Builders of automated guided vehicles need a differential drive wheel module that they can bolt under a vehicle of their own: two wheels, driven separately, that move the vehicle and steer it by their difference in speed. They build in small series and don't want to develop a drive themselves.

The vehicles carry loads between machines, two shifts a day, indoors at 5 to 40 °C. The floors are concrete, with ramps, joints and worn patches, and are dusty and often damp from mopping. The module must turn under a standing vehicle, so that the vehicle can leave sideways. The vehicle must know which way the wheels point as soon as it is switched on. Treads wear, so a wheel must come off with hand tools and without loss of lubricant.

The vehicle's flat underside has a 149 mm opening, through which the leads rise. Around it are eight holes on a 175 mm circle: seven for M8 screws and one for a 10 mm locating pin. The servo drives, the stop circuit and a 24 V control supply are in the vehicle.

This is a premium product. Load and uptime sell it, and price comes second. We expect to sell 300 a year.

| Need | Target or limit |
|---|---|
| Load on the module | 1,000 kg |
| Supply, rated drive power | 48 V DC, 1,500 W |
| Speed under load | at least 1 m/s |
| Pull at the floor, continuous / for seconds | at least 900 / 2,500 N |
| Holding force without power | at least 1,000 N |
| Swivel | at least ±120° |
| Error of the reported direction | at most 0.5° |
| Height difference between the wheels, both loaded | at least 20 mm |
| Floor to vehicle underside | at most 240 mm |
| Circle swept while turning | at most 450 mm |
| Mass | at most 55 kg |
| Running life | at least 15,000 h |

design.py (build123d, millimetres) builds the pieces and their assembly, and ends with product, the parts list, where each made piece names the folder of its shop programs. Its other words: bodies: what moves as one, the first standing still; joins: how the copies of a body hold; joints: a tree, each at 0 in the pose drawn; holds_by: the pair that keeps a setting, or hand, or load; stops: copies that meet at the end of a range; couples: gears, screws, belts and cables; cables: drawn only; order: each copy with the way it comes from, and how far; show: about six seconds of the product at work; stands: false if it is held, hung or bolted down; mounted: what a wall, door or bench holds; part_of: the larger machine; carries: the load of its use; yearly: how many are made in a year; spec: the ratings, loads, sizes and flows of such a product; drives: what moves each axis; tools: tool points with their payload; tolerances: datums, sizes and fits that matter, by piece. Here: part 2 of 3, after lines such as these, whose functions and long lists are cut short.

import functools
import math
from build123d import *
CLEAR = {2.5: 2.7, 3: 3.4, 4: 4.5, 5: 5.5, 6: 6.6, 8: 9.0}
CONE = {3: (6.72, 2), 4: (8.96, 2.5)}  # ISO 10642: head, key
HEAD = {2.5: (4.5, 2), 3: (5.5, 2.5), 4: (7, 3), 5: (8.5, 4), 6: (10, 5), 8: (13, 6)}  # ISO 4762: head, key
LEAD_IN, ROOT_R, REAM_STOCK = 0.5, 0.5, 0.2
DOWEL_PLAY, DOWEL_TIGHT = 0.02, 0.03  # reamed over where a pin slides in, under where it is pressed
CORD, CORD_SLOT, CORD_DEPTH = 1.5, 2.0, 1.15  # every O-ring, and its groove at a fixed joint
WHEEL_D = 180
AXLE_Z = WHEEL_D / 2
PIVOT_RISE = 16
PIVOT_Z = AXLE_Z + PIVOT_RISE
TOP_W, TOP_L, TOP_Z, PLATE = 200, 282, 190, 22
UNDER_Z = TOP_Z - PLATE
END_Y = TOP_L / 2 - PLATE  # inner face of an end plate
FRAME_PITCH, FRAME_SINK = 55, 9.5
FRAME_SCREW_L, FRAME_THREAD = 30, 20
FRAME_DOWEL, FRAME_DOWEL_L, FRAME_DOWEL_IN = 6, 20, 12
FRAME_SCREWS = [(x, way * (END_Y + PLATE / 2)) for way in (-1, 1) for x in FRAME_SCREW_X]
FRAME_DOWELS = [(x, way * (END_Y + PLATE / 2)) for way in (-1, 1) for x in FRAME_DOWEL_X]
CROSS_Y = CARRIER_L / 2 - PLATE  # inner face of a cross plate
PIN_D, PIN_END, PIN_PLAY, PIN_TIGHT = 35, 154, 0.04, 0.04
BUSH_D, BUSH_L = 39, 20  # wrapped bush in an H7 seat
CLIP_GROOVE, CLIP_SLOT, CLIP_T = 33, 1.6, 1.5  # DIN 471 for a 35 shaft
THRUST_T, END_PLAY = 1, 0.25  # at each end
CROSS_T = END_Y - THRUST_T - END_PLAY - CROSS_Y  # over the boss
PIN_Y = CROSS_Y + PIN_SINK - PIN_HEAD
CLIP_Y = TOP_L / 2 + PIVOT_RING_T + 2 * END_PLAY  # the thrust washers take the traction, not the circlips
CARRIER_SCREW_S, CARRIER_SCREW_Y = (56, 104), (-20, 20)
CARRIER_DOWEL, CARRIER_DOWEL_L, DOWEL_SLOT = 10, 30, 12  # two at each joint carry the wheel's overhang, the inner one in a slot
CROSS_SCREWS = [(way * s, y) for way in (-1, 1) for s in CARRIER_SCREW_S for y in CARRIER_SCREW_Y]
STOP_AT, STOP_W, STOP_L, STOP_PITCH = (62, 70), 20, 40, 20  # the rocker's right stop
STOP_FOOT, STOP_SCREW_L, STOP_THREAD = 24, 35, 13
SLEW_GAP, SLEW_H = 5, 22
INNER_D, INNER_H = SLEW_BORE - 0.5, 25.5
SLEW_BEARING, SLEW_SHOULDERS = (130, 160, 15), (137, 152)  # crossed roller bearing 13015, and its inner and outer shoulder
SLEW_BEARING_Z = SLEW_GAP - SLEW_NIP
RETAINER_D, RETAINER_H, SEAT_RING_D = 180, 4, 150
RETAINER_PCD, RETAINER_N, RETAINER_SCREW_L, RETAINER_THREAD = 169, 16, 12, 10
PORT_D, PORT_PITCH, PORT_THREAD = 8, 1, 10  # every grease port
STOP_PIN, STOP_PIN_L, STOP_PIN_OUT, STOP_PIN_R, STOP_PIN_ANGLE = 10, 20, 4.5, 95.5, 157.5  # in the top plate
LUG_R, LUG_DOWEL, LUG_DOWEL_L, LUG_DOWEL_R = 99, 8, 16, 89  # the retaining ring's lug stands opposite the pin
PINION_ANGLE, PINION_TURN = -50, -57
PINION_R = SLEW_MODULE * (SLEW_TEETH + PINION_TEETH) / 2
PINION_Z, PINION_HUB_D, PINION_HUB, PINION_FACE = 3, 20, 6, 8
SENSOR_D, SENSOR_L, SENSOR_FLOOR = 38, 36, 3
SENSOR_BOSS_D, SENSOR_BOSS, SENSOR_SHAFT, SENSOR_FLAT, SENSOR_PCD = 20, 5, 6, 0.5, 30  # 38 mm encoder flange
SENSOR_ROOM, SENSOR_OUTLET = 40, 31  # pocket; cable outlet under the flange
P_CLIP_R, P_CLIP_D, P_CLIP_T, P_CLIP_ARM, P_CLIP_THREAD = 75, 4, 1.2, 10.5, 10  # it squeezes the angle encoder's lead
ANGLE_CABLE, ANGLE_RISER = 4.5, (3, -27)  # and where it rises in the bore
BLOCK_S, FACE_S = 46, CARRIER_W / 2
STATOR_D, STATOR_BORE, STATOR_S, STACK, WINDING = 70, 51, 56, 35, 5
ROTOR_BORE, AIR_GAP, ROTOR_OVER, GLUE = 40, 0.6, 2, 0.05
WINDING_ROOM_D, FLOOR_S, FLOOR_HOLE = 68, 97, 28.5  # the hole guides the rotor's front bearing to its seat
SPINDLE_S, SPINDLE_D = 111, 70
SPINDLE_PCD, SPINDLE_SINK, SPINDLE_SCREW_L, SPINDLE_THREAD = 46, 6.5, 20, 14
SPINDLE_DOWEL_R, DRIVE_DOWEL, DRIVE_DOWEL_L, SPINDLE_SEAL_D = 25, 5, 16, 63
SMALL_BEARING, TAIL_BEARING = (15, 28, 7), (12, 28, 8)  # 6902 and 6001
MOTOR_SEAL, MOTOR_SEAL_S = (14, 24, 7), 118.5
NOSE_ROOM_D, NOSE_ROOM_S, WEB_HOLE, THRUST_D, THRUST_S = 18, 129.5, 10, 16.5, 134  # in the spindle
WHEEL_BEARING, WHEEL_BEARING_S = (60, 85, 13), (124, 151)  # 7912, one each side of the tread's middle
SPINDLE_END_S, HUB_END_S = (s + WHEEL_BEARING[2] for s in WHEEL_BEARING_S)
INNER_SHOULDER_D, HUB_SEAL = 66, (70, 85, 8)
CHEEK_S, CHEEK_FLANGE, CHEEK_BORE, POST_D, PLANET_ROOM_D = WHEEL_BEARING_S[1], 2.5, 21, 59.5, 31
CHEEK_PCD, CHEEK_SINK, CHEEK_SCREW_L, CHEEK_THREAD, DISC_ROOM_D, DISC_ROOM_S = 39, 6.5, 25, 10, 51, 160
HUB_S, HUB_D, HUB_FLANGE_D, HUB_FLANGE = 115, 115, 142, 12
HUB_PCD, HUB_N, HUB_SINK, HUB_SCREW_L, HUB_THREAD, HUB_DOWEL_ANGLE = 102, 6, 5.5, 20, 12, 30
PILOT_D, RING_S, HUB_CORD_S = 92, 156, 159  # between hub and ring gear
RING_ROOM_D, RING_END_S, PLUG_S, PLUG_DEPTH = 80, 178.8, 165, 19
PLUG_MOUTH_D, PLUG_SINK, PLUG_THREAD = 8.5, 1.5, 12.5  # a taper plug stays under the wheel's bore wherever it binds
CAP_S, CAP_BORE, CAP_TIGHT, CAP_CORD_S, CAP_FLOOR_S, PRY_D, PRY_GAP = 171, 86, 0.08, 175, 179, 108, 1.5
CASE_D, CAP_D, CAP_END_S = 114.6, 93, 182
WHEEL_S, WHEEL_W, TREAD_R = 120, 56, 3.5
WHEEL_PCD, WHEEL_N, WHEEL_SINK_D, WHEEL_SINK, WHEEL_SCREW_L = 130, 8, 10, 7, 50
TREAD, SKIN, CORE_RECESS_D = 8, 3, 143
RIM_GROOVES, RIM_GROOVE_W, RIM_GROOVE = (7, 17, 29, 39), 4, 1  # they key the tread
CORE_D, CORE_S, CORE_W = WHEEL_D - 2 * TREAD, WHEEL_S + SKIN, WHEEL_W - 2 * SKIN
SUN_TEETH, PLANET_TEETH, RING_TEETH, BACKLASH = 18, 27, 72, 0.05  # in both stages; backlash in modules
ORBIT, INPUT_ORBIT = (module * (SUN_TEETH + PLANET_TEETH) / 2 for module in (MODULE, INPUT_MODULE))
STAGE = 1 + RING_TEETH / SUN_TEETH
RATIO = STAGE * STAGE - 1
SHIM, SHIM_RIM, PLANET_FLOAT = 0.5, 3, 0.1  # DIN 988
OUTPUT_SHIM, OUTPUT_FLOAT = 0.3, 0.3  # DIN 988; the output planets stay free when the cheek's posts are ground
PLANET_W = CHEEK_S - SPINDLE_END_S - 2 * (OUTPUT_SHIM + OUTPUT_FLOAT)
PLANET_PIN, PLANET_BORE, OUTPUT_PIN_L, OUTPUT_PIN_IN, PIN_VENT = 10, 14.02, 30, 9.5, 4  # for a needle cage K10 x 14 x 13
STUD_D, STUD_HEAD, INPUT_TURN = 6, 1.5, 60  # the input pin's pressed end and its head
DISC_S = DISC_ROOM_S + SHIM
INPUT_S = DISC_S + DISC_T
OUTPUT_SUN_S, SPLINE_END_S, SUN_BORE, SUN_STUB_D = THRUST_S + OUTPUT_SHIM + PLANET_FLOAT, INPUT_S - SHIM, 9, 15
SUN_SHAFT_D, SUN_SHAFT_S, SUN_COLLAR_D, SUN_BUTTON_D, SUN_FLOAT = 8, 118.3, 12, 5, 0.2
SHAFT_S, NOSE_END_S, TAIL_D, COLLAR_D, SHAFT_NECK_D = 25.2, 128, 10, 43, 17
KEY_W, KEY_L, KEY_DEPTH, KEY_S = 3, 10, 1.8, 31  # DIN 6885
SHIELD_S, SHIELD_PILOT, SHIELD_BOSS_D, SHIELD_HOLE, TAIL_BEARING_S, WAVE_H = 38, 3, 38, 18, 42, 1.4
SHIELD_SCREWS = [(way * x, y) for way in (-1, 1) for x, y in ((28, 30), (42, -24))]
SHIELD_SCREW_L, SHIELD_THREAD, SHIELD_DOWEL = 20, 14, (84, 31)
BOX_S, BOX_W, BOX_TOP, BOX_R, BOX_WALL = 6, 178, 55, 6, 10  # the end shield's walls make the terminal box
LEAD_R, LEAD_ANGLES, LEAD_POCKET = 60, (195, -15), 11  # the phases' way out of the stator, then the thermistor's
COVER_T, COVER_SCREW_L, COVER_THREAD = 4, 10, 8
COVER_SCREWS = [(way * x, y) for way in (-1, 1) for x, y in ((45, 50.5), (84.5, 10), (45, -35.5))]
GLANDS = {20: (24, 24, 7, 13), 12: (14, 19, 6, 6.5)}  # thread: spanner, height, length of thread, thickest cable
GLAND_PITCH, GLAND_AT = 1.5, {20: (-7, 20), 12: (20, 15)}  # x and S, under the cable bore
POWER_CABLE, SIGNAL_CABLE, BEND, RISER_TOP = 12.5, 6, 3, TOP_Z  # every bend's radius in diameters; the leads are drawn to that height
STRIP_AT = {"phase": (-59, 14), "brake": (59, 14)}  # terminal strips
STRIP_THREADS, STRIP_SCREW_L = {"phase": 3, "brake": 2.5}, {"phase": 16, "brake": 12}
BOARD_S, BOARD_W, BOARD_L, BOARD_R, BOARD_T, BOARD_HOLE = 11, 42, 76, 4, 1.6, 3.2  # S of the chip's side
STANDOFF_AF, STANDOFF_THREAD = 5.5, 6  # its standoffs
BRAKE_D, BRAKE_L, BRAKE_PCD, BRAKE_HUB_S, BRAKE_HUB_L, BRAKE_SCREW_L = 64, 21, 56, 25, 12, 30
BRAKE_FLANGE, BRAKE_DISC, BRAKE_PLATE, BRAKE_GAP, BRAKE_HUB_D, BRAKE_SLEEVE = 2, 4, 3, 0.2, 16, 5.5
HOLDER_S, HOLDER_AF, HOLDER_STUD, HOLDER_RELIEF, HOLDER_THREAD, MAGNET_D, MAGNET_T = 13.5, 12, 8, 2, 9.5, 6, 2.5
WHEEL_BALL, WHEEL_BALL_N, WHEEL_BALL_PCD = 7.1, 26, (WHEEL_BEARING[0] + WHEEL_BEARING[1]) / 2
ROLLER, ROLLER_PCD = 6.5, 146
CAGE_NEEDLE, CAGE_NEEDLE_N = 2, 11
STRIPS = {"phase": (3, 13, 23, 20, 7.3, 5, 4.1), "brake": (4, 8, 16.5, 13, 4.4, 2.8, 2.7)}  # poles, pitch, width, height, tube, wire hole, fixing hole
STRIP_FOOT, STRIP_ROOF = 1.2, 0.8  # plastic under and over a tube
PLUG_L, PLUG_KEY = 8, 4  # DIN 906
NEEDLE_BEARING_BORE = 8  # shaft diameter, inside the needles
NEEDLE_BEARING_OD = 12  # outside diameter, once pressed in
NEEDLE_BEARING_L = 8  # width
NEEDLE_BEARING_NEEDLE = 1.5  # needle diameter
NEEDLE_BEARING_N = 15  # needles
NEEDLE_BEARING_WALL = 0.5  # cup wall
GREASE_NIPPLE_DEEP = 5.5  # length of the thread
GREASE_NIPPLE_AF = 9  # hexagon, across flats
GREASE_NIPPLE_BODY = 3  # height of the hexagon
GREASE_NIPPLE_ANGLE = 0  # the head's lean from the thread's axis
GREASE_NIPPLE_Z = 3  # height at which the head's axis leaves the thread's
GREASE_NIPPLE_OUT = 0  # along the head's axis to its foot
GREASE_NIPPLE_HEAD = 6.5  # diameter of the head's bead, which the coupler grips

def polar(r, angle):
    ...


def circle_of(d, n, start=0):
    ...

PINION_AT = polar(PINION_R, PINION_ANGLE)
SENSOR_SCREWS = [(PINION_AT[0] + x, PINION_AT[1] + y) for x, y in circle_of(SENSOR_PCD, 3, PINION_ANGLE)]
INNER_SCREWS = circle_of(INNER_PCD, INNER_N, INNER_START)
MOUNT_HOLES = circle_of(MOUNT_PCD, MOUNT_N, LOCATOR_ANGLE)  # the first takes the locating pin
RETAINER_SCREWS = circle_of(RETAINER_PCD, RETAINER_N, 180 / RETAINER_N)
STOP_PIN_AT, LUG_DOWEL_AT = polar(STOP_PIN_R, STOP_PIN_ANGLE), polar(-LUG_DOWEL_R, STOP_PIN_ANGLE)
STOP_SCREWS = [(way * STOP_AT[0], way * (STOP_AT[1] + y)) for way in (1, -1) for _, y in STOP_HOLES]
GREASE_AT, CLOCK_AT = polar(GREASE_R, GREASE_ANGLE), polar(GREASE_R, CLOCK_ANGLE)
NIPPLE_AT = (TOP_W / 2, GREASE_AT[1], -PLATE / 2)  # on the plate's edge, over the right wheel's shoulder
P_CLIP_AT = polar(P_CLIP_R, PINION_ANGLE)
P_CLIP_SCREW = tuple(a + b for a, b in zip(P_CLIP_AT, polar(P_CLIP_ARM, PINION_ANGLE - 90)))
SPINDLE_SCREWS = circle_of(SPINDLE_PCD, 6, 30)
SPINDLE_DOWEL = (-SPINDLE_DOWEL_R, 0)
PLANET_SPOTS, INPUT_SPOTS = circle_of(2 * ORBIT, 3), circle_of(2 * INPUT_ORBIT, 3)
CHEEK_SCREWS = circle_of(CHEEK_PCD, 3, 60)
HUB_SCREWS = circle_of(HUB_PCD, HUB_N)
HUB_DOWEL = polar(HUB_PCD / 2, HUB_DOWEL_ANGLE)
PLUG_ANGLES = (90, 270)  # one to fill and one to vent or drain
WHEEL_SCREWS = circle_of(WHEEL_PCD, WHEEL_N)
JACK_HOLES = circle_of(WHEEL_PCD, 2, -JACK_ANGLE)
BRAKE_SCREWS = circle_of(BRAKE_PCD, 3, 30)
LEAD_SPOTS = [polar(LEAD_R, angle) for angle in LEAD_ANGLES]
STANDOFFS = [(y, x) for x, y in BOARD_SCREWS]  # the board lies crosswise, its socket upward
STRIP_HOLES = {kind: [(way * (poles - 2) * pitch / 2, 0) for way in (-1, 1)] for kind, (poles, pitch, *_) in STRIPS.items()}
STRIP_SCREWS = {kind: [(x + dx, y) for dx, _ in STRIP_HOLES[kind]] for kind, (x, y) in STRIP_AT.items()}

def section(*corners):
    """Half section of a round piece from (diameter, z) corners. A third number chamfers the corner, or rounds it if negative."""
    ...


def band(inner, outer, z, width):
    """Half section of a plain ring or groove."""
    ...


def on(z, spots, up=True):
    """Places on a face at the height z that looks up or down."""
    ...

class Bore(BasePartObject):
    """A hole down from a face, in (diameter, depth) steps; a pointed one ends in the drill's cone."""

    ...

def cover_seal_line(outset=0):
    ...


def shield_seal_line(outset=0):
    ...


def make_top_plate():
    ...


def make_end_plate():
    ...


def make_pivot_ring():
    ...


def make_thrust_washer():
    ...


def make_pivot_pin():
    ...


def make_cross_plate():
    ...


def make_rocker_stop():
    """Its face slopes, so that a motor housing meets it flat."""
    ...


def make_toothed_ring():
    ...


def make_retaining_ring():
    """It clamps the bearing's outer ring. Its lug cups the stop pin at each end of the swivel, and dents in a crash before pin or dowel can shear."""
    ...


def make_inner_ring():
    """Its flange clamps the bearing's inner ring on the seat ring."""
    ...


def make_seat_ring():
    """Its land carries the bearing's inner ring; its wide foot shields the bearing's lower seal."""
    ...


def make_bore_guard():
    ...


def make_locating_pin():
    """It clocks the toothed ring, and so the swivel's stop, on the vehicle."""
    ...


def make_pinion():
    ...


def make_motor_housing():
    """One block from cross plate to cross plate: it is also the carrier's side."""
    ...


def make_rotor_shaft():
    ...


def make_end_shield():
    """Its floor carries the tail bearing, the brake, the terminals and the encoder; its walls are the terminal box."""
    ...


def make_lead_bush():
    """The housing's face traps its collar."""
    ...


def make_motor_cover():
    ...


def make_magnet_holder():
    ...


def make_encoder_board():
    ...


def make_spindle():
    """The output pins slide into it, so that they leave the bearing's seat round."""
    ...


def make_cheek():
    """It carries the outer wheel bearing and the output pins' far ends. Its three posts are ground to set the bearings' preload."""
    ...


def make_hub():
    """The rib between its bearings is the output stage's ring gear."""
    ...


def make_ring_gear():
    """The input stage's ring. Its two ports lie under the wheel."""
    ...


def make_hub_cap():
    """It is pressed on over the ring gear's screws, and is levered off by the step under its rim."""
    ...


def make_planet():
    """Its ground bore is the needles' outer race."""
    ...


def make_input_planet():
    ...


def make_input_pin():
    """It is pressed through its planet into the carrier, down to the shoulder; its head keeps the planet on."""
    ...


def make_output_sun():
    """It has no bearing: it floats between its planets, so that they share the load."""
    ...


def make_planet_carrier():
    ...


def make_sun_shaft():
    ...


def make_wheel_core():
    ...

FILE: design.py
def make_tread():
    lip, top = CORE_RECESS_D + 2, WHEEL_W - SKIN
    with BuildPart() as tread:
        revolve(section((lip, 0), (WHEEL_D, 0, -TREAD_R), (WHEEL_D, WHEEL_W, -TREAD_R), (HUB_D + 1, WHEEL_W), (HUB_D + 1, top),
                        (CORE_D, top, -2), (CORE_D, SKIN, -2), (lip, SKIN)))
        for z in RIM_GROOVES:
            revolve(band(CORE_D - 2 * RIM_GROOVE, CORE_D, SKIN + z, RIM_GROOVE_W))
        with Locations(*on(WHEEL_W, WHEEL_SCREWS)):
            Bore((WHEEL_SINK_D, SKIN))
        with Locations(*on(WHEEL_W, JACK_HOLES)):
            Bore((CLEAR[5], SKIN))
    return tread.part


# ---------------------------------------------------------------- bought parts
def make_cap_screw(d, length):
    head, key = HEAD[d]
    with BuildPart() as screw:
        revolve(section((0, -length), (d, -length, 0.075 * d), (d, 0), (head, 0), (head, d, 0.09 * d), (0, d)))
        with BuildSketch(Plane.XY.offset(d)):
            RegularPolygon(key / 2, 6, major_radius=False)
        extrude(amount=-0.55 * d, mode=Mode.SUBTRACT)
    return screw.part


def make_countersunk_screw(d, length):
    head, key = CONE[d]
    with BuildPart() as screw:
        revolve(section((0, -length), (d, -length, 0.1 * d), (d, (d - head) / 2), (head, 0), (0, 0)))
        with BuildSketch():
            RegularPolygon(key / 2, 6, major_radius=False)
        extrude(amount=-0.44 * d, mode=Mode.SUBTRACT)
    return screw.part


def make_board_screw():
    with BuildPart() as screw:
        revolve(section((0, -6), (3, -6, 0.36), (3, 0), (5.7, 0), (5.7, 0.25), (5.2, 0.7), (2.6, 1.65), (0, 1.65)))  # ISO 7380 M3 x 6
        with BuildSketch(Plane.XY.offset(1.65)):
            RegularPolygon(1, 6, major_radius=False)
        extrude(amount=-1.1, mode=Mode.SUBTRACT)
    return screw.part


def make_standoff():
    length = SHIELD_S - BOARD_S
    with BuildPart() as standoff:
        with BuildSketch():
            RegularPolygon(STANDOFF_AF / 2, 6, major_radius=False)
        extrude(amount=length)
        revolve(section((0, -STANDOFF_THREAD), (3, -STANDOFF_THREAD, 0.3), (3, 0), (0, 0)))
        with Locations((0, 0, length)):
            Bore((3, STANDOFF_THREAD))
    return standoff.part


def make_set_screw():
    with BuildPart() as screw:
        revolve(section((0, -6), (3, -6, 0.36), (3, 0), (0, 0)))
        with BuildSketch():
            RegularPolygon(0.75, 6, major_radius=False)
        extrude(amount=-2.3, mode=Mode.SUBTRACT)
    return screw.part


def make_dowel(d, length):
    with BuildPart() as dowel:
        revolve(section((0, 0), (d, 0, 0.06 * d), (d, length, 0.04 * d), (0, length)))
    return dowel.part


def make_shim(bore, thickness):
    with BuildPart() as shim:
        revolve(band(bore + 0.05, bore + 2 * SHIM_RIM, 0, thickness))
    return shim.part


def make_pivot_bush():
    with BuildPart() as bush:
        revolve(section((PIN_D, 0, 0.4), (BUSH_D, 0, 0.6), (BUSH_D, BUSH_L, 0.6), (PIN_D, BUSH_L, 0.4)))
        Box(BUSH_D, 0.4, 2 * BUSH_L, align=(Align.MIN, Align.CENTER, Align.CENTER), mode=Mode.SUBTRACT)  # the joint lies out of the load
    return bush.part


def make_o_ring(bore):
    with BuildPart() as ring:
        Torus((bore + CORD) / 2, CORD / 2)
    return ring.part


def make_face_seal(line):
    """An O-ring as it lies in its groove."""
    path = line.wire()
    with BuildPart() as seal:
        with BuildSketch(Plane(path @ 0, z_dir=path % 0)):
            Circle(CORD / 2)
        sweep(path=path)
    return seal.part


def make_slewing_bearing_ring(outer):
    """The row of crossed rollers is drawn as a ridge on the inner ring, in the outer ring's V; the seals are left out"""
    bore, outside, width = SLEW_BEARING
    half, middle = ROLLER / math.sqrt(2), width / 2
    with BuildPart() as ring:
        if outer:
            race = ROLLER_PCD + 0.5
            revolve(section((race, 0), (outside, 0, 0.8), (outside, width, 0.8), (race, width), (race, middle + half), (race + 2 * half, middle), (race, middle - half)))
        else:
            race = ROLLER_PCD - 0.5
            revolve(section((bore, 0, 0.8), (race, 0), (race, middle - half), (ROLLER_PCD, middle - half), (ROLLER_PCD + 2 * half, middle),
                            (ROLLER_PCD, middle + half), (race, middle + half), (race, width), (bore, width, 0.8)))
            revolve(band(bore, bore + 1, middle - 1, 2), mode=Mode.SUBTRACT)  # oil groove
    return ring.part


def make_circlip():
    inner, width, lug, gap, hole = CLIP_GROOVE / 2, 3.9, 5.6, 5, 2.5  # DIN 471, 35 x 1.5
    with BuildPart() as clip:
        with BuildSketch() as flat:
            with Locations((0, 0.2 * width)):
                Circle(inner + 0.8 * width)
            with Locations((-gap, -0.6 * inner), (gap, -0.6 * inner)):
                Rectangle(gap, inner + lug, align=(Align.CENTER, Align.MAX))
            Circle(inner + lug, mode=Mode.INTERSECT)
            Circle(inner, mode=Mode.SUBTRACT)
            Rectangle(gap, inner + 2 * lug, align=(Align.CENTER, Align.MAX), mode=Mode.SUBTRACT)
            fillet(flat.vertices(), 0.15 * width)
            with Locations(*[(x, -math.sqrt((inner + lug - hole) ** 2 - gap ** 2)) for x in (-gap, gap)]):
                Circle(hole / 2, mode=Mode.SUBTRACT)
        extrude(amount=CLIP_T)
    return clip.part


def make_bearing_ring(size, outer):
    bore, outside, width = size
    split = bore + 0.32 * (outside - bore)
    with BuildPart() as ring:
        if outer:
            revolve(section((split + 0.1, 0), (outside, 0, 0.3), (outside, width, 0.3), (split + 0.1, width)))
        else:
            revolve(section((bore, 0, 0.3), (split, 0), (split, width), (bore, width, 0.3)))
    return ring.part


def make_wheel_bearing_ring(outer):
    bore, outside, width = WHEEL_BEARING
    low, high = (WHEEL_BALL_PCD + 0.6 * WHEEL_BALL, outside) if outer else (bore, WHEEL_BALL_PCD - 0.6 * WHEEL_BALL)
    with BuildPart() as ring:
        revolve(section((low, 0, 0.4), (high, 0, 0.4), (high, width, 0.4), (low, width, 0.4)))
        with Locations((0, 0, width / 2)):
            Torus(WHEEL_BALL_PCD / 2, 0.52 * WHEEL_BALL, mode=Mode.SUBTRACT)
    return ring.part


def make_wheel_bearing_balls():
    middle = WHEEL_BEARING[2] / 2
    with BuildPart() as balls:
        revolve(band(WHEEL_BALL_PCD - 1.6, WHEEL_BALL_PCD + 1.6, middle - 0.9, 3.6))  # cage
        with Locations(*on(middle, circle_of(WHEEL_BALL_PCD, WHEEL_BALL_N))):
            Sphere(WHEEL_BALL / 2)
    return balls.part


def make_needle_bearing_cup():
    with BuildPart() as cup:
        Cylinder(NEEDLE_BEARING_OD / 2, NEEDLE_BEARING_L)
        fillet(cup.edges().filter_by(GeomType.CIRCLE), 0.8 * NEEDLE_BEARING_WALL)  # drawn and rolled over
        Cylinder(NEEDLE_BEARING_OD / 2 - NEEDLE_BEARING_WALL, NEEDLE_BEARING_L - 2 * NEEDLE_BEARING_WALL, mode=Mode.SUBTRACT)
        Cylinder(NEEDLE_BEARING_BORE / 2 + 0.2 * NEEDLE_BEARING_NEEDLE, NEEDLE_BEARING_L, mode=Mode.SUBTRACT)  # the lips keep the cage in
    return Pos(0, 0, NEEDLE_BEARING_L / 2) * cup.part


def make_needle_bearing_needles():
    middle, room = (NEEDLE_BEARING_BORE + NEEDLE_BEARING_NEEDLE) / 2, NEEDLE_BEARING_L - 2 * NEEDLE_BEARING_WALL
    with BuildPart() as needles:
        Cylinder(middle + 0.25 * NEEDLE_BEARING_NEEDLE, room - 0.2)  # the cage
        Cylinder(middle - 0.2 * NEEDLE_BEARING_NEEDLE, room, mode=Mode.SUBTRACT)
        with PolarLocations(middle, NEEDLE_BEARING_N):
            Cylinder(NEEDLE_BEARING_NEEDLE / 2 - 0.01, room - 0.4 * NEEDLE_BEARING_NEEDLE - 0.6)
    return Pos(0, 0, NEEDLE_BEARING_L / 2) * needles.part


def make_needle_cage():
    middle = (PLANET_PIN + CAGE_NEEDLE) / 2
    with BuildPart() as cage:
        revolve(band(2 * middle - 0.4 * CAGE_NEEDLE, 2 * middle + 0.6 * CAGE_NEEDLE, 0, PLANET_W))
        with Locations(*on(PLANET_W / 2, circle_of(2 * middle, CAGE_NEEDLE_N))):
            Cylinder(CAGE_NEEDLE / 2 - 0.005, PLANET_W - 3)
    return cage.part


def make_shaft_seal(size, dust_lip=False):
    """Lip seal, type A, or AS with a dust lip: the air side lies on z = 0."""
    d, outside, w = size
    h = outside - d
    case = [(0.93, 0), (1, 0.1), (1, 0.9), (0.93, 1), (0.8, 1), (0.76, 0.28)]
    lip = [(0.38, 0.28), (0.32, 0.42), (0.5, 0.6), (0.5, 0.8), (0.38, 0.95), (0.29, 0.95), (0, 0.72), (0.26, 0.28)]
    heel = [(0.25, 0.2), (0, 0.1), (0, 0.04), (0.28, 0)] if dust_lip else [(0.28, 0)]
    with BuildPart() as seal:
        revolve(section(*[(d + a * h, b * w) for a, b in case + lip + heel]))
    return seal.part


def make_wave_washer():
    def rim(d):
        return Edge.make_spline([(*polar(d / 2, a), wave * (1 + math.cos(math.radians(3 * a)))) for a in range(0, 360, 10)], periodic=True)

    bore, outside, thick = 23, 27.6, 0.3
    wave = (WAVE_H - thick) / 2
    with BuildPart() as washer:
        extrude(Face.make_surface_from_curves(rim(bore), rim(outside)), amount=thick, dir=(0, 0, 1))
    return washer.part


def make_stator_stack():
    with BuildPart() as stack:
        revolve(band(STATOR_BORE, STATOR_D, 0, STACK))
        with Locations((0, 0, STACK / 2)):
            with PolarLocations(STATOR_BORE / 2, 18):
                Box(2.4, 1.2, STACK, mode=Mode.SUBTRACT)  # slot mouths
    return stack.part


def make_stator_windings():
    inner, outer = STATOR_BORE + 2.6, STATOR_D - 4
    with BuildPart() as windings:
        for face, end in ((0, -WINDING), (STACK, STACK + WINDING)):
            revolve(section((inner, face), (outer, face), (outer, end, 1.2), (inner, end, 1.2)))
        with Locations((0, 0, -WINDING), (0, 0, STACK + WINDING)):
            with PolarLocations((inner + outer) / 4, 18, 10):
                Box(10, 1, 1.5 * WINDING, mode=Mode.SUBTRACT)  # between the coils
    return windings.part


def make_rotor_magnets():
    outside, length = STATOR_BORE - 2 * AIR_GAP, STACK + 2 * ROTOR_OVER
    with BuildPart() as rotor:
        revolve(band(ROTOR_BORE, outside, 0, length))
        with Locations((0, 0, length / 2)):
            with PolarLocations(outside / 2, 20):
                Box(5.4, 0.5, length, mode=Mode.SUBTRACT)  # between the magnets
    return rotor.part


def make_brake_body():
    """Flange, armature plate and coil body, released; the mounting face lies on z = 0 and the body under it."""
    plate = BRAKE_FLANGE + BRAKE_DISC + BRAKE_GAP + BRAKE_PLATE
    with BuildPart() as body:
        revolve(band(BRAKE_HUB_D + 2, BRAKE_D, -BRAKE_FLANGE, BRAKE_FLANGE))
        revolve(band(BRAKE_HUB_D + 2, BRAKE_D - 1, -plate, BRAKE_PLATE))
        revolve(section((BRAKE_HUB_D + 2, -BRAKE_L), (BRAKE_D, -BRAKE_L, 0.6), (BRAKE_D, -plate), (BRAKE_HUB_D + 2, -plate)))
        with Locations(*on(-BRAKE_L / 2, BRAKE_SCREWS)):
            Cylinder(BRAKE_SLEEVE / 2, BRAKE_L)
            Cylinder(CLEAR[3] / 2, BRAKE_L, mode=Mode.SUBTRACT)
    return body.part


def make_brake_disc():
    with BuildPart() as disc:
        revolve(band(TAIL_D, BRAKE_PCD - BRAKE_SLEEVE - 2, -BRAKE_FLANGE - BRAKE_GAP / 2 - BRAKE_DISC, BRAKE_DISC))
        revolve(section((TAIL_D, BRAKE_HUB_S - SHIELD_S), (BRAKE_HUB_D, BRAKE_HUB_S - SHIELD_S), (BRAKE_HUB_D, BRAKE_HUB_S + BRAKE_HUB_L - SHIELD_S),
                        (TAIL_D, BRAKE_HUB_S + BRAKE_HUB_L - SHIELD_S, 0.4)))
        Box(TAIL_D / 2 + 1.4, KEY_W + DOWEL_PLAY, 2 * BRAKE_L, align=(Align.MIN, Align.CENTER, Align.CENTER), mode=Mode.SUBTRACT)
    return disc.part


def make_key():
    with BuildPart() as key:
        with BuildSketch():
            SlotOverall(KEY_L, KEY_W)
        extrude(amount=KEY_W)
    return key.part


def make_magnet():
    with BuildPart() as magnet:
        revolve(section((0, 0), (MAGNET_D, 0, 0.15), (MAGNET_D, MAGNET_T, 0.15), (0, MAGNET_T)))
    return magnet.part


def make_gland(thread):
    spanner, height, length, cable = GLANDS[thread]
    with BuildPart() as gland:
        revolve(section((0, -length), (thread, -length, 0.7), (thread, 0), (0.96 * spanner, 0), (0.96 * spanner, height, -0.17 * spanner), (0, height)))
        with BuildSketch(Plane.XY, Plane.XY.offset(7)):  # body and dome nut
            RegularPolygon(spanner / 2, 6, major_radius=False)
        extrude(amount=5)
        with Locations((0, 0, height)):
            Bore((cable, height - 5), (cable + 0.8, height + length))
    return gland.part


def make_terminal_strip(kind):
    """Poles in a row along x, each with two clamp screws; the wires enter from -y and +y."""
    poles, pitch, width, height, tube, wire, hole = STRIPS[kind]
    standing = (Align.CENTER, Align.CENTER, Align.MIN)
    with BuildPart() as strip:
        Box(poles * pitch - 3, hole + 2.4, 2.5, align=standing)
        with GridLocations(pitch, 0, poles, 1):
            Box(pitch - 1, width, STRIP_FOOT + tube + STRIP_ROOF, align=standing)
        with GridLocations(pitch, 0.52 * width, poles, 2):
            Cylinder(0.3 * pitch + 0.4, height, align=standing)
            with Locations((0, 0, height)):
                Bore((0.5 * pitch, 1.5))
                Box(0.5 * pitch, 0.8, 5, mode=Mode.SUBTRACT)  # the screw's slot
        with Locations(*on(STRIP_FOOT + tube / 2, [((k - (poles - 1) / 2) * pitch, 0) for k in range(poles)])):
            Cylinder(wire / 2, width, rotation=(90, 0, 0), mode=Mode.SUBTRACT)
        with Locations(*on(height, STRIP_HOLES[kind])):
            Bore((hole, height))
    return strip.part


def make_grease_plug():
    with BuildPart() as plug:
        revolve(section((0, -PLUG_L), (PORT_D - PLUG_L / 16, -PLUG_L, 0.6), (PORT_D, 0, 0.6), (0, 0)))
        with BuildSketch():
            RegularPolygon(PLUG_KEY / 2, 6, major_radius=False)
        extrude(amount=-PLUG_KEY, mode=Mode.SUBTRACT)
    return plug.part


def make_sensor_body():
    with BuildPart() as body:
        revolve(section((0, -SENSOR_L), (SENSOR_D, -SENSOR_L, 1), (SENSOR_D, 0, LEAD_IN), (SENSOR_BOSS_D, 0), (SENSOR_BOSS_D, SENSOR_BOSS, LEAD_IN), (0, SENSOR_BOSS)))
        with Locations((0, 0, SENSOR_BOSS)):
            Bore((SENSOR_SHAFT + 0.05, 20))
        with Locations(*circle_of(SENSOR_PCD, 3)):
            Bore((3, 7))
        with Locations((-SENSOR_D / 2, 0, -SENSOR_OUTLET)):
            Cylinder(4, 1.6, rotation=(0, 90, 0))  # cable outlet
    return body.part


def make_sensor_shaft():
    start = SENSOR_FLOOR + PINION_Z
    with BuildPart() as shaft:
        revolve(section((0, SENSOR_BOSS - 20), (SENSOR_SHAFT, SENSOR_BOSS - 20), (SENSOR_SHAFT, start + PINION_HUB + PINION_FACE, 0.2),
                        (0, start + PINION_HUB + PINION_FACE)))
        with Locations((SENSOR_SHAFT / 2, 0, start + PINION_HUB / 2)):
            Box(2 * SENSOR_FLAT, SENSOR_SHAFT, PINION_HUB, mode=Mode.SUBTRACT)
    return shaft.part


def make_grease_nipple():
    lean = math.radians(GREASE_NIPPLE_ANGLE)
    along = (math.sin(lean), 0, math.cos(lean))
    with BuildPart() as nipple:
        Cylinder(PORT_D / 2, GREASE_NIPPLE_DEEP, align=(Align.CENTER, Align.CENTER, Align.MAX))
        chamfer(nipple.edges().group_by(Axis.Z)[0], 0.6)
        with BuildSketch():
            RegularPolygon(GREASE_NIPPLE_AF / 2, 6, major_radius=False, rotation=30)  # a flat faces +x
        extrude(amount=GREASE_NIPPLE_BODY)
        with BuildSketch(Plane(origin=(0, 0, GREASE_NIPPLE_Z), x_dir=(along[2], 0, -along[0]), z_dir=(0, -1, 0))):  # half the head
            f = GREASE_NIPPLE_OUT
            Polygon((0, 0), (3, 0), (3, f), (2.45, f + 1.4), (2.45, f + 2.8), (GREASE_NIPPLE_HEAD / 2, f + 3.8), (GREASE_NIPPLE_HEAD / 2, f + 4.9), (1.6, f + 7.5), (0, f + 7.5), align=None)
        revolve(axis=Axis((0, 0, GREASE_NIPPLE_Z), along))
        with Locations(Plane(origin=(0, 0, GREASE_NIPPLE_Z), x_dir=(along[2], 0, -along[0]), z_dir=along).offset(GREASE_NIPPLE_OUT + 7.5)):
            Cylinder(1, 1, mode=Mode.SUBTRACT)
            with Locations((0, 0, -0.9)):
                Sphere(0.9)  # the ball that closes it
        with Locations((0, 0, -GREASE_NIPPLE_DEEP)):
            Cylinder(1.25, GREASE_NIPPLE_DEEP + GREASE_NIPPLE_Z, align=(Align.CENTER, Align.CENTER, Align.MIN), mode=Mode.SUBTRACT)
    return nipple.part


def make_p_clip():
    outer, width = P_CLIP_D / 2 + P_CLIP_T, 10
    with BuildPart() as clip:
        with BuildSketch(Plane.XZ):
            with Locations((0, outer)):
                Circle(outer)
            Rectangle(P_CLIP_ARM + width / 2, 2 * P_CLIP_T, align=Align.MIN)
            with Locations((0, outer)):
                Circle(P_CLIP_D / 2, mode=Mode.SUBTRACT)
        extrude(amount=width / 2, both=True)
        with Locations((P_CLIP_ARM, 0, 2 * P_CLIP_T)):
            Bore((4.4, 2 * P_CLIP_T))
    return clip.part


# ---------------------------------------------------------------- places
HALVES = [Rot(0, 0, 0), Rot(0, 0, 180)]
DRIVES = [half * Plane((0, 0, AXLE_Z), x_dir=(0, 1, 0), z_dir=(1, 0, 0)).location for half in HALVES]  # right, left
PIVOTS = [half * Plane((0, 0, PIVOT_Z), x_dir=(1, 0, 0), z_dir=(0, -1, 0)).location for half in HALVES]  # front, rear
CROSSES = [pivot * Pos(0, -PIVOT_RISE, CROSS_Y) for pivot in PIVOTS]
SENSOR = Pos(*PINION_AT, TOP_Z - SENSOR_FLOOR)
PINION = Pos(*PINION_AT, TOP_Z + PINION_Z) * Rot(0, 0, PINION_TURN)
OUTPUT_PINS = [Rot(0, 0, k * 120) * Pos(ORBIT, 0, SPINDLE_END_S) for k in range(3)]
INPUT_PINS = [Rot(0, 0, INPUT_TURN + k * 120) * Pos(INPUT_ORBIT, 0, INPUT_S) for k in range(3)]
OUTPUT_PLANETS = [pin * Pos(0, 0, OUTPUT_SHIM + OUTPUT_FLOAT) for pin in OUTPUT_PINS]
INPUT_PLANETS = [pin * Pos(0, 0, SHIM + PLANET_FLOAT) for pin in INPUT_PINS]
CARRIER_DOWELS = [Location((way * (CROSS_Y - CARRIER_DOWEL_L / 2), 0, s), (0, way * 90, 0)) for way in (-1, 1) for s in CARRIER_SCREW_S]
PLUGS = [Rot(0, 0, angle) * Location((CASE_D / 2 - PLUG_SINK, 0, PLUG_S), (0, 90, 0)) for angle in PLUG_ANGLES]
GLAND_PLACES = {d: Location((x, BOX_TOP, s), (-90, 0, 0)) for d, (x, s) in GLAND_AT.items()}
STRIP_HEADS = {kind: on(SHIELD_S - STRIP_FOOT - STRIPS[kind][4] - STRIP_ROOF, spots, up=False) for kind, spots in STRIP_SCREWS.items()}
RETAINER_Z = TOP_Z + SLEW_BEARING_Z - RETAINER_H
FLIP = Rot(180, 0, 0)
STOPS = [half * Pos(*STOP_AT, UNDER_Z) * FLIP for half in HALVES]


def each(places, piece):
    return [place * piece for place in places]


def in_drives(*places):
    """Places in the right drive, then in the left; a number is a station on the axle."""
    return [drive * (p if isinstance(p, Location) else Pos(0, 0, p)) for drive in DRIVES for p in places]


def in_pivots(y):
    return [pivot * Pos(0, 0, y) for pivot in PIVOTS]


if __name__ == "__main__":
    frame_screw, frame_dowel = make_cap_screw(8, FRAME_SCREW_L), make_dowel(FRAME_DOWEL, FRAME_DOWEL_L)
    drive_dowel = make_dowel(DRIVE_DOWEL, DRIVE_DOWEL_L)
    assembly = Compound(children=[
        Pos(0, 0, TOP_Z + SLEW_GAP) * make_toothed_ring(),  # Toothed ring-1
        Pos(0, 0, RETAINER_Z) * make_retaining_ring(),  # Retaining ring-1

        *each(on(RETAINER_Z, RETAINER_SCREWS, up=False), make_countersunk_screw(4, RETAINER_SCREW_L)),  # Retainer screw
        Pos(*LUG_DOWEL_AT, TOP_Z + SLEW_GAP - RETAINER_H) * make_dowel(LUG_DOWEL, LUG_DOWEL_L),  # Lug dowel-1
        Pos(*MOUNT_HOLES[0], TOP_Z + SLEW_GAP + SLEW_H) * make_locating_pin(),  # Locating pin-1
        Pos(0, 0, TOP_Z + SLEW_BEARING_Z) * make_slewing_bearing_ring(outer=True),  # Slewing bearing outer-1
        Pos(0, 0, TOP_Z + SLEW_BEARING_Z) * make_slewing_bearing_ring(outer=False),  # Slewing bearing inner-1
        Pos(0, 0, TOP_Z) * make_inner_ring(),  # Inner ring-1
        Pos(0, 0, TOP_Z) * make_seat_ring(),  # Seat ring-1
        Pos(0, 0, TOP_Z + INNER_H) * make_bore_guard(),  # Bore guard-1
        *each(on(TOP_Z + INNER_H - FRAME_SINK, INNER_SCREWS), frame_screw),  # Ring screw
        Pos(*CLOCK_AT, TOP_Z - FRAME_DOWEL_IN) * frame_dowel,  # Ring dowel-1
        Pos(0, 0, TOP_Z) * make_top_plate(),  # Top plate-1
        *each(on(TOP_Z - FRAME_SINK, FRAME_SCREWS), frame_screw),  # Frame screw
        *each(on(UNDER_Z - FRAME_DOWEL_IN, FRAME_DOWELS), frame_dowel),  # Frame dowel
        Pos(*STOP_PIN_AT, TOP_Z + STOP_PIN_OUT - STOP_PIN_L) * make_dowel(STOP_PIN, STOP_PIN_L),  # Stop pin-1
        *each(STOPS, make_rocker_stop()),  # Rocker stop
        *each(on(UNDER_Z - STOP_FOOT, STOP_SCREWS, up=False), make_cap_screw(6, STOP_SCREW_L)),  # Stop screw
        Pos(0, 0, TOP_Z) * Location(NIPPLE_AT, (0, 90, 0)) * make_grease_nipple(),  # Grease nipple-1
        Pos(*P_CLIP_AT, UNDER_Z) * Rot(0, 0, PINION_ANGLE - 90) * FLIP * make_p_clip(),  # Cable clip-1
        Pos(*P_CLIP_SCREW, UNDER_Z - 2 * P_CLIP_T) * FLIP * make_cap_screw(4, 10),  # Clip screw-1
        SENSOR * Rot(0, 0, PINION_ANGLE) * make_sensor_body(),  # Angle encoder-1
        SENSOR * Rot(0, 0, PINION_TURN) * make_sensor_shaft(),  # Angle encoder shaft-1
        *each(on(TOP_Z, SENSOR_SCREWS), make_cap_screw(3, 8)),  # Encoder screw
        PINION * make_pinion(),  # Pinion-1
        PINION * Location((SENSOR_SHAFT / 2 - SENSOR_FLAT + 6, 0, PINION_HUB / 2), (0, 90, 0)) * make_set_screw(),  # Set screw-1
        *each(in_pivots(END_Y), make_end_plate()),  # End plate
        *each(in_pivots(END_Y + (PLATE - BUSH_L) / 2), make_pivot_bush()),  # Pivot bush
        *each(in_pivots(TOP_L / 2 + END_PLAY), make_pivot_ring()),  # Pivot ring
        *each(in_pivots(PIN_Y), make_pivot_pin()),  # Pivot pin
        *each(in_pivots(CROSS_Y + CROSS_T), make_thrust_washer()),  # Thrust washer
        *each(in_pivots(CLIP_Y), make_circlip()),  # Circlip
        *each(CROSSES, make_cross_plate()),  # Cross plate
        *each([cross * p for cross in CROSSES for p in on(PLATE - FRAME_SINK, CROSS_SCREWS)], frame_screw),  # Carrier screw
        *each(in_drives(*CARRIER_DOWELS), make_dowel(CARRIER_DOWEL, CARRIER_DOWEL_L)),  # Carrier dowel
        *each(in_drives(BLOCK_S), make_motor_housing()),  # Motor housing
        *each(in_drives(STATOR_S), make_stator_stack()),  # Stator
        *each(in_drives(STATOR_S), make_stator_windings()),  # Stator windings
        *each(in_drives(STATOR_S - ROTOR_OVER), make_rotor_magnets()),  # Rotor
        *each(in_drives(SHAFT_S), make_rotor_shaft()),  # Rotor shaft
        *each(in_drives(SPINDLE_S), make_bearing_ring(SMALL_BEARING, outer=True)),  # Shaft bearing outer
        *each(in_drives(SPINDLE_S), make_bearing_ring(SMALL_BEARING, outer=False)),  # Shaft bearing inner
        *each(in_drives(TAIL_BEARING_S), make_bearing_ring(TAIL_BEARING, outer=True)),  # Tail bearing outer
        *each(in_drives(TAIL_BEARING_S), make_bearing_ring(TAIL_BEARING, outer=False)),  # Tail bearing inner
        *each(in_drives(TAIL_BEARING_S - WAVE_H), make_wave_washer()),  # Wave washer
        *each(in_drives(MOTOR_SEAL_S), make_shaft_seal(MOTOR_SEAL)),  # Motor seal
        *each(in_drives(SHIELD_S), make_end_shield()),  # End shield
        *each(in_drives(BLOCK_S - CORD_DEPTH + CORD / 2), make_face_seal(shield_seal_line())),  # Shield seal
        *each(in_drives(Pos(*SHIELD_DOWEL, BLOCK_S - DRIVE_DOWEL_L / 2)), drive_dowel),  # Shield dowel
        *each(in_drives(*on(SHIELD_S, SHIELD_SCREWS, up=False)), make_cap_screw(5, SHIELD_SCREW_L)),  # Shield screw
        *each(in_drives(*on(SHIELD_S, LEAD_SPOTS)), make_lead_bush()),  # Lead bush
        *each(in_drives(*on(SHIELD_S, [STRIP_AT["phase"]], up=False)), make_terminal_strip("phase")),  # Phase terminals
        *each(in_drives(*STRIP_HEADS["phase"]), make_cap_screw(STRIP_THREADS["phase"], STRIP_SCREW_L["phase"])),  # Phase terminal screw
        *each(in_drives(*on(SHIELD_S, [STRIP_AT["brake"]], up=False)), make_terminal_strip("brake")),  # Control terminals
        *each(in_drives(*STRIP_HEADS["brake"]), make_cap_screw(STRIP_THREADS["brake"], STRIP_SCREW_L["brake"])),  # Control terminal screw
        *each(in_drives(SHIELD_S), make_brake_body()),  # Brake
        *each(in_drives(SHIELD_S), make_brake_disc()),  # Brake disc
        *each(in_drives(*on(SHIELD_S - BRAKE_L, BRAKE_SCREWS, up=False)), make_cap_screw(3, BRAKE_SCREW_L)),  # Brake screw
        *each(in_drives(Location((TAIL_D / 2 - KEY_DEPTH, 0, KEY_S), (0, 90, 0))), make_key()),  # Brake key
        *each(in_drives(HOLDER_S), make_magnet_holder()),  # Magnet holder
        *each(in_drives(HOLDER_S), make_magnet()),  # Encoder magnet
        *each(in_drives(*on(SHIELD_S, STANDOFFS, up=False)), make_standoff()),  # Standoff
        *each(in_drives(Location((0, 0, BOARD_S - BOARD_T), (0, 0, 90))), make_encoder_board()),  # Encoder board
        *each(in_drives(*on(BOARD_S - BOARD_T, STANDOFFS, up=False)), make_board_screw()),  # Board screw
        *each(in_drives(BOX_S - COVER_T), make_motor_cover()),  # Motor cover
        *each(in_drives(BOX_S + CORD_DEPTH - CORD / 2), make_face_seal(cover_seal_line())),  # Cover seal
        *each(in_drives(*on(BOX_S - COVER_T, COVER_SCREWS, up=False)), make_countersunk_screw(3, COVER_SCREW_L)),  # Cover screw
        *each(in_drives(GLAND_PLACES[20]), make_gland(20)),  # Power gland
        *each(in_drives(GLAND_PLACES[12]), make_gland(12)),  # Signal gland
        *each(in_drives(SPINDLE_S), make_spindle()),  # Spindle
        *each(in_drives(SPINDLE_S - CORD_DEPTH + CORD / 2), make_o_ring(SPINDLE_SEAL_D)),  # Spindle seal
        *each(in_drives(*on(FLOOR_S + SPINDLE_SINK, SPINDLE_SCREWS, up=False)), make_cap_screw(6, SPINDLE_SCREW_L)),  # Spindle screw
        *each(in_drives(Pos(*SPINDLE_DOWEL, SPINDLE_S - DRIVE_DOWEL_L / 2)), drive_dowel),  # Spindle dowel
        *each(in_drives(*WHEEL_BEARING_S), make_wheel_bearing_ring(outer=True)),  # Wheel bearing outer
        *each(in_drives(*WHEEL_BEARING_S), make_wheel_bearing_ring(outer=False)),  # Wheel bearing inner
        *each(in_drives(*WHEEL_BEARING_S), make_wheel_bearing_balls()),  # Wheel bearing balls
        *each(in_drives(SPINDLE_END_S), make_cheek()),  # Cheek
        *each(in_drives(*on(DISC_ROOM_S - CHEEK_SINK, CHEEK_SCREWS)), make_cap_screw(6, CHEEK_SCREW_L)),  # Cheek screw
        *each(in_drives(HUB_S + LEAD_IN), make_shaft_seal(HUB_SEAL, dust_lip=True)),  # Hub seal
        *each(in_drives(HUB_S), make_hub()),  # Hub
        *each(in_drives(Pos(*HUB_DOWEL, RING_S - DRIVE_DOWEL_L / 2)), drive_dowel),  # Hub dowel
        *each(in_drives(*on(CAP_S - HUB_SINK, HUB_SCREWS)), make_cap_screw(5, HUB_SCREW_L)),  # Hub screw
        *each(in_drives(HUB_CORD_S), make_o_ring(PILOT_D - 2 * CORD_DEPTH)),  # Case seal
        *each(in_drives(CAP_CORD_S), make_o_ring(CAP_BORE - 2 * CORD_DEPTH)),  # Cap seal
        *each(in_drives(*PLUGS), make_grease_plug()),  # Grease plug
        *each(in_drives(RING_S), make_ring_gear()),  # Ring gear
        *each(in_drives(CAP_S), make_hub_cap()),  # Hub cap
        *each(in_drives(*[pin * Pos(0, 0, -OUTPUT_PIN_IN) for pin in OUTPUT_PINS]), make_dowel(PLANET_PIN, OUTPUT_PIN_L)),  # Output pin
        *each(in_drives(*OUTPUT_PLANETS), make_planet()),  # Planet
        *each(in_drives(*OUTPUT_PLANETS), make_needle_cage()),  # Needle cage
        *each(in_drives(*OUTPUT_PINS, *on(CHEEK_S - OUTPUT_SHIM, PLANET_SPOTS), THRUST_S), make_shim(PLANET_PIN, OUTPUT_SHIM)),  # Output shim
        *each(in_drives(*INPUT_PINS), make_input_pin()),  # Input pin
        *each(in_drives(*INPUT_PLANETS), make_input_planet()),  # Input planet
        *each(in_drives(*INPUT_PLANETS), make_needle_bearing_cup()),  # Needle cup
        *each(in_drives(*INPUT_PLANETS), make_needle_bearing_needles()),  # Needles
        *each(in_drives(*INPUT_PINS), make_shim(NEEDLE_BEARING_BORE, SHIM)),  # Shim
        *each(in_drives(OUTPUT_SUN_S), make_output_sun()),  # Output sun
        *each(in_drives(Pos(0, 0, DISC_S) * Rot(0, 0, INPUT_TURN)), make_planet_carrier()),  # Planet carrier
        *each(in_drives(SUN_SHAFT_S), make_sun_shaft()),  # Sun shaft
        *each(in_drives(CORE_S), make_wheel_core()),  # Wheel core
        *each(in_drives(WHEEL_S), make_tread()),  # Tread
        *each(in_drives(*on(WHEEL_S + WHEEL_W - WHEEL_SINK, WHEEL_SCREWS)), make_cap_screw(5, WHEEL_SCREW_L)),  # Wheel screw
    ])


# ---------------------------------------------------------------- product
def copies(name, count, group=0):
    """The names of one group of a piece's copies: 0 is the right drive's, or the front's."""
    return [f"{name}-{group * count + k + 1}" for k in range(count)]


def heading(place, way=(0, 0, 1)):
    return [round(v, 4) for v in (place * Pos(*way)).position - place.position]


def spot(place, point=(0, 0, 0)):
    return [round(v, 3) for v in (place * Pos(*point)).position]


def put(names, way=None, travel=40):
    names = [names] if isinstance(names, str) else names
    return {"put": names, "from": way, "travel": travel} if way else {"put": names}


def group(name, *steps):
    return {"group": name, "steps": list(steps)}


def stretched(name):
    """An O-ring is stretched over its seat."""
    return {"put": [name], "in_place": "opened"}


def lead(place, d, finish, *corners, body="carrier"):
    """A cable from corner to corner, given in that place's axes; each corner is rounded."""
    points = [Vector(corner) for corner in corners]
    ways = [(b - a).normalized() for a, b in zip(points, points[1:])]
    stations = [(points[0], ways[0])]
    for corner, before, after in zip(points[1:], ways, ways[1:]):
        reach = BEND * d * math.tan(math.radians(before.get_angle(after)) / 2)
        stations += [(corner - before * reach, before), (corner + after * reach, after)]
    return {"d": d, "finish": finish, "through": [[body, spot(place, at), heading(place, way)] for at, way in (*stations, (points[-1], ways[-1]))]}


def drive_plan(k, side):
    """Bodies, joins, joints, gearing and order of assembly of one drive."""
    def one(name):
        return f"{name}-{k + 1}"

    def some(name, count):
        return copies(name, count, k)

    place, axle = DRIVES[k], [1, 0, 0]
    out, back = heading(place), heading(place, (0, 0, -1))
    ahead, behind = heading(place, (1, 0, 0)), heading(place, (-1, 0, 0))
    wheel, rotor, disc = f"{side} wheel", f"{side} rotor", f"{side} planet carrier"
    planets = [f"{side} planet {n + 1}" for n in range(6)]
    gears, cages, cups, needles = [*some("Planet", 3), *some("Input planet", 3)], some("Needle cage", 3), some("Needle cup", 3), some("Needles", 3)
    outers, inners, balls = (some(f"Wheel bearing {part}", 2) for part in ("outer", "inner", "balls"))
    shims, dowels, plugs = some("Output shim", 7), some("Carrier dowel", 4), some("Grease plug", 2)
    terminal_screws = [*some("Phase terminal screw", 2), *some("Control terminal screw", 2)]
    fixed = [*map(one, ["Motor housing", "Spindle seal", "Stator", "Stator windings", "Shaft bearing outer", "Tail bearing outer", "Wave washer", "Motor seal",
                        "End shield", "Shield seal", "Shield dowel", "Brake", "Phase terminals", "Control terminals", "Encoder board", "Motor cover", "Cover seal",
                        "Power gland", "Signal gland", "Spindle", "Spindle dowel", "Cheek"]),
             *inners, *balls, *shims, *dowels, *terminal_screws, *some("Lead bush", 2), *some("Shield screw", 4), *some("Brake screw", 3), *some("Standoff", 4),
             *some("Board screw", 4), *some("Cover screw", 6), *some("Spindle screw", 6), *some("Cheek screw", 3), *some("Output pin", 3)]
    bodies = {wheel: [*map(one, ["Hub", "Hub seal", "Hub dowel", "Case seal", "Ring gear", "Cap seal", "Hub cap", "Wheel core", "Tread"]), *outers, *plugs,
                      *some("Hub screw", HUB_N), *some("Wheel screw", WHEEL_N)],
              rotor: [*map(one, ["Rotor shaft", "Rotor", "Shaft bearing inner", "Tail bearing inner", "Brake disc", "Brake key", "Magnet holder",
                                 "Encoder magnet", "Sun shaft"])],
              disc: [one("Output sun"), one("Planet carrier"), *some("Input pin", 3), *some("Shim", 3)],
              **{planets[n]: [gears[n], cages[n]] for n in range(3)},
              **{planets[n + 3]: [gears[n + 3], cups[n], needles[n]] for n in range(3)}}
    pressed = [(one("Motor housing"), [one("Shield dowel"), *dowels]), (one("Spindle"), [one("Spindle dowel"), one("Motor seal")]),
               (one("Hub"), [one("Hub seal"), one("Hub dowel"), *outers]), (one("Ring gear"), [one("Hub cap")]), (one("End shield"), some("Lead bush", 2)),
               (one("Rotor shaft"), [one("Tail bearing inner"), one("Shaft bearing inner")]), (one("Planet carrier"), some("Input pin", 3)),
               *[(planet_gear, [cup]) for planet_gear, cup in zip(gears[3:], cups)]]
    joins = [[part, seat, "press"] for seat, parts in pressed for part in parts]
    joins += [[one("Stator"), one("Motor housing"), "glue"], [one("Rotor"), one("Rotor shaft"), "glue"], [one("Encoder magnet"), one("Magnet holder"), "glue"],
              [one("Magnet holder"), one("Rotor shaft"), "glue"],  # screwed with thread locker
              [one("Planet carrier"), one("Output sun"), "glue"],  # the spline carries the torque; retaining compound keeps it on
              *[[part, one("Spindle"), "glue"] for part in (one("Shaft bearing outer"), *some("Output pin", 3))],  # retaining compound
              [one("Tread"), one("Wheel core"), "overmould"]]
    middles = [*[at * Pos(0, 0, PLANET_W / 2) for at in OUTPUT_PLANETS], *[at * Pos(0, 0, NEEDLE_BEARING_L / 2) for at in INPUT_PLANETS]]
    hinges = [(wheel, "carrier", Pos(0, 0, WHEEL_S + WHEEL_W / 2)), (rotor, "carrier", Pos(0, 0, SPINDLE_S)), (disc, "carrier", Pos(0, 0, SPINDLE_END_S)),
              *[(name, "carrier" if n < 3 else disc, middles[n]) for n, name in enumerate(planets)]]
    joints = [{"name": name, "type": "hinge", "on": base, "moves": name, "at": spot(place * at), "axis": axle} for name, base, at in hinges]
    in_ring = RING_TEETH / PLANET_TEETH
    couples = [{"follows": planets[0], "drive": wheel, "ratio": in_ring, "between": [gears[0], one("Hub")]},
               {"follows": disc, "drive": planets[0], "ratio": -PLANET_TEETH / SUN_TEETH, "between": [one("Output sun"), gears[0]]},
               *[{"follows": planets[n], "drive": disc, "ratio": -SUN_TEETH / PLANET_TEETH, "between": [gears[n], one("Output sun")]} for n in (1, 2)],
               {"follows": planets[3], "drive": wheel, "ratio": STAGE * in_ring, "between": [gears[3], one("Ring gear")], "planet": True},
               {"follows": rotor, "drive": planets[3], "ratio": -RATIO / (STAGE * in_ring), "between": [one("Sun shaft"), gears[3]], "planet": True},
               *[{"follows": planets[n], "drive": rotor, "ratio": -STAGE * in_ring / RATIO, "between": [gears[n], one("Sun shaft")], "planet": True} for n in (4, 5)]]

    reducer = group(f"{side} reducer", put(one("Spindle")), put(one("Spindle dowel"), back), put(one("Motor seal"), back), put(some("Output pin", 3), out),
                    group(f"{side} hub", put(one("Hub")), put([outers[0], inners[0], balls[0]], back), put(one("Hub seal"), back), put(one("Hub dowel"), out),
                          stretched(one("Case seal"))), put(f"@{side} hub", out, 60),
                    put([*shims[:3], shims[6]], out), put(cages, out), put(gears[:3], out), put(shims[3:6], out),
                    put([outers[1], inners[1], balls[1]], out), put(one("Cheek"), out), put(some("Cheek screw", 3), out, 50),
                    put(one("Ring gear"), out), put(some("Hub screw", HUB_N), out), stretched(one("Cap seal")),
                    group(disc, put(one("Planet carrier")), put(some("Shim", 3), out),
                          *[step for n in range(3) for step in (group(planets[n + 3], put(gears[n + 3]), put([cups[n], needles[n]], out, 15)),
                                                                put("@" + planets[n + 3], out))],
                          put(some("Input pin", 3), out), put(one("Output sun"), back)), put("@" + disc, out, 60))
    order = group(f"{side} drive", put(one("Motor housing")), put(dowels[:2], behind), put(dowels[2:], ahead), put(one("Shield dowel"), back),
                  put(one("Spindle seal"), out), reducer, put(f"@{side} reducer", out), put(some("Spindle screw", 6), back, 90),
                  # The rotor goes in with both its bearings on, while there is no iron round it.
                  group(rotor, put(one("Rotor shaft")), put(one("Rotor"), out, 80), put([one("Shaft bearing outer"), one("Shaft bearing inner")], out),
                        put([one("Tail bearing outer"), one("Tail bearing inner")], back), put(one("Brake key"), ahead, 10)), put("@" + rotor, back, 90),
                  # The housing's bore guides the stator before it meets the magnets; a centre holds the shaft's tail, and a foil lies in the air gap.
                  put([one("Stator"), one("Stator windings")], back, 80),
                  group(f"{side} shield", put(one("End shield")), put([*some("Lead bush", 2), one("Wave washer"), one("Shield seal")], out),
                        put([one("Power gland"), one("Signal gland")], UP), put([one("Phase terminals"), one("Control terminals")], back), put(terminal_screws, back)),
                  put(f"@{side} shield", back), put(some("Shield screw", 4), back, 60), put(some("Standoff", 4), back, 50),
                  put([one("Brake"), one("Brake disc")], back), put(some("Brake screw", 3), back, 50),
                  group(f"{side} magnet", put(one("Magnet holder")), put(one("Encoder magnet"), back, 10)), put(f"@{side} magnet", back),
                  # The motor is wired and run open, and its encoder is calibrated and zeroed to the phases through the pads on the board's back.
                  put(one("Encoder board"), back), put(some("Board screw", 4), back), put(one("Cover seal"), back), put(one("Motor cover"), back),
                  put(some("Cover screw", 6), back),
                  # The sun shaft finds its hexagon in plain view. The closed case takes 25 g of semi-fluid gear grease, NLGI 00.
                  put(one("Sun shaft"), out, 70), put(one("Hub cap"), out), put(plugs[0], UP, 20), put(plugs[1], DOWN, 20),
                  group(wheel, put(one("Wheel core")), {"put": [one("Tread")], "in_place": "poured"}), put("@" + wheel, out, 70),
                  put(some("Wheel screw", WHEEL_N), out, 60))
    return {"fixed": fixed, "bodies": bodies, "joins": joins, "joints": joints, "couples": couples, "order": order}


def drive_cables(k):
    """One drive's leads, in its own axes: x towards the brake's terminals, y up, z along the axle."""
    place, roof = DRIVES[k], BOX_TOP - BOX_WALL
    (power_x, power_s), (signal_x, signal_s) = GLAND_AT.values()

    def pole(kind, n, way):
        """The end of a wire in the upper (1) or lower (-1) clamp of a terminal."""
        poles, pitch, width, _, tube, *_ = STRIPS[kind]
        x, y = STRIP_AT[kind]
        return x + (n - (poles - 1) / 2) * pitch, y + way * width / 4, SHIELD_S - STRIP_FOOT - tube / 2

    def riser(d, x, s):
        return lead(place, d, "black rubber", (x, roof + 5, s), (x, RISER_TOP - AXLE_Z - 14, s), (x, RISER_TOP - AXLE_Z, s - 3))

    def core(d, colour, start, lane, end):
        """From the power gland over the brake, and down into a terminal."""
        x, s = power_x + start[0], power_s + start[1]
        return lead(place, d, f"{colour} rubber", (x, roof + 5, s), (x, lane, s), (end[0], lane, end[2]), end)

    def winding_lead(d, colour, angle, beside, end):
        """From the windings through a lead bush, and up into a terminal."""
        s, bush = STATOR_S - 3.6 + beside, polar(LEAD_R + beside, angle)
        return lead(place, d, f"{colour} rubber", (*polar(STATOR_D / 2 - 4, angle), s), (*bush, s), (*bush, end[2]), (end[0], -3, end[2]), end)

    def brake_lead(colour, y, end):
        s = SHIELD_S - BRAKE_L + 5
        return lead(place, 1.3, f"{colour} rubber", (BRAKE_D / 2 - 1, y, s), (end[0], y, s), (end[0], y, end[2]), end)

    phases, controls, chip = ("red", "yellow", "blue"), ("red", "black", "white", "white"), BOARD_S + 2.2
    return [riser(POWER_CABLE, power_x, power_s), riser(SIGNAL_CABLE, signal_x, signal_s),
            *[core(3.2, colour, (-2, 3.3 * (n - 1)), roof - 8, pole("phase", n, 1)) for n, colour in enumerate(phases)],
            *[core(1.5, colour, (3, 1.6 * (1.5 - n)), roof - 5, pole("brake", n, 1)) for n, colour in enumerate(controls)],
            *[winding_lead(2.4, colour, LEAD_ANGLES[0], 2.4 * (1 - n), pole("phase", n, -1)) for n, colour in enumerate(phases)],
            *[winding_lead(1.2, controls[n], LEAD_ANGLES[1], 2.4 * (n - 2.5), pole("brake", n, -1)) for n in (2, 3)],
            *[brake_lead(controls[n], -5 - 2 * n, pole("brake", n, -1)) for n in (0, 1)],
            lead(place, 3, "black rubber", (signal_x, roof + 5, signal_s), (signal_x, roof - 7, signal_s), (0, roof - 12, chip), (0, BOARD_W / 2, chip))]


def angle_cable():
    outlet, low, high = PINION_R - SENSOR_D / 2 - 0.8, TOP_Z - SENSOR_FLOOR - SENSOR_OUTLET, UNDER_Z - P_CLIP_D / 2 - P_CLIP_T
    run = [(*polar(r, PINION_ANGLE), z) for r, z in ((outlet, low), (outlet - 6, low), (outlet - 6 - (high - low), high), (P_CLIP_R - 9, high))]
    return lead(Pos(), ANGLE_CABLE, "black rubber", *run, (*ANGLE_RISER, high), (*ANGLE_RISER, RISER_TOP), body="frame")


def hanger_plan(k, end):
    """Joins and order of one end of the rocker: a cross plate, pivoted in its end plate."""
    def one(name):
        return f"{name}-{k + 1}"

    out, back = heading(PIVOTS[k]), heading(PIVOTS[k], (0, 0, -1))
    joins = [[one("Pivot bush"), one("End plate"), "press"], [one("Pivot pin"), one("Cross plate"), "press"], [one("Circlip"), one("Pivot pin"), "snap"],
             *[[pin, one("End plate"), "press"] for pin in copies("Frame dowel", 2, k)]]
    cross = [group(f"{end} cross plate", put(one("Cross plate")), put(one("Pivot pin"), back, 70)), put(f"@{end} cross plate", out)]
    pivot = [put(one("Thrust washer"), out, 50), group(f"{end} end plate", put(one("End plate")), put(one("Pivot bush"), out), put(copies("Frame dowel", 2, k), UP)),
             put(f"@{end} end plate", out, 50), put(one("Pivot ring"), out), put(one("Circlip"), out, 15)]
    return {"joins": joins, "cross": cross, "pivot": pivot, "out": out}


def made(folder, material, finish, **more):
    return {"folder": folder, "material": material, "finish": finish, **more}


def bought(name, material, finish, grams, **more):
    return {"bought": name, "material": material, "finish": finish, "grams": grams, **more}
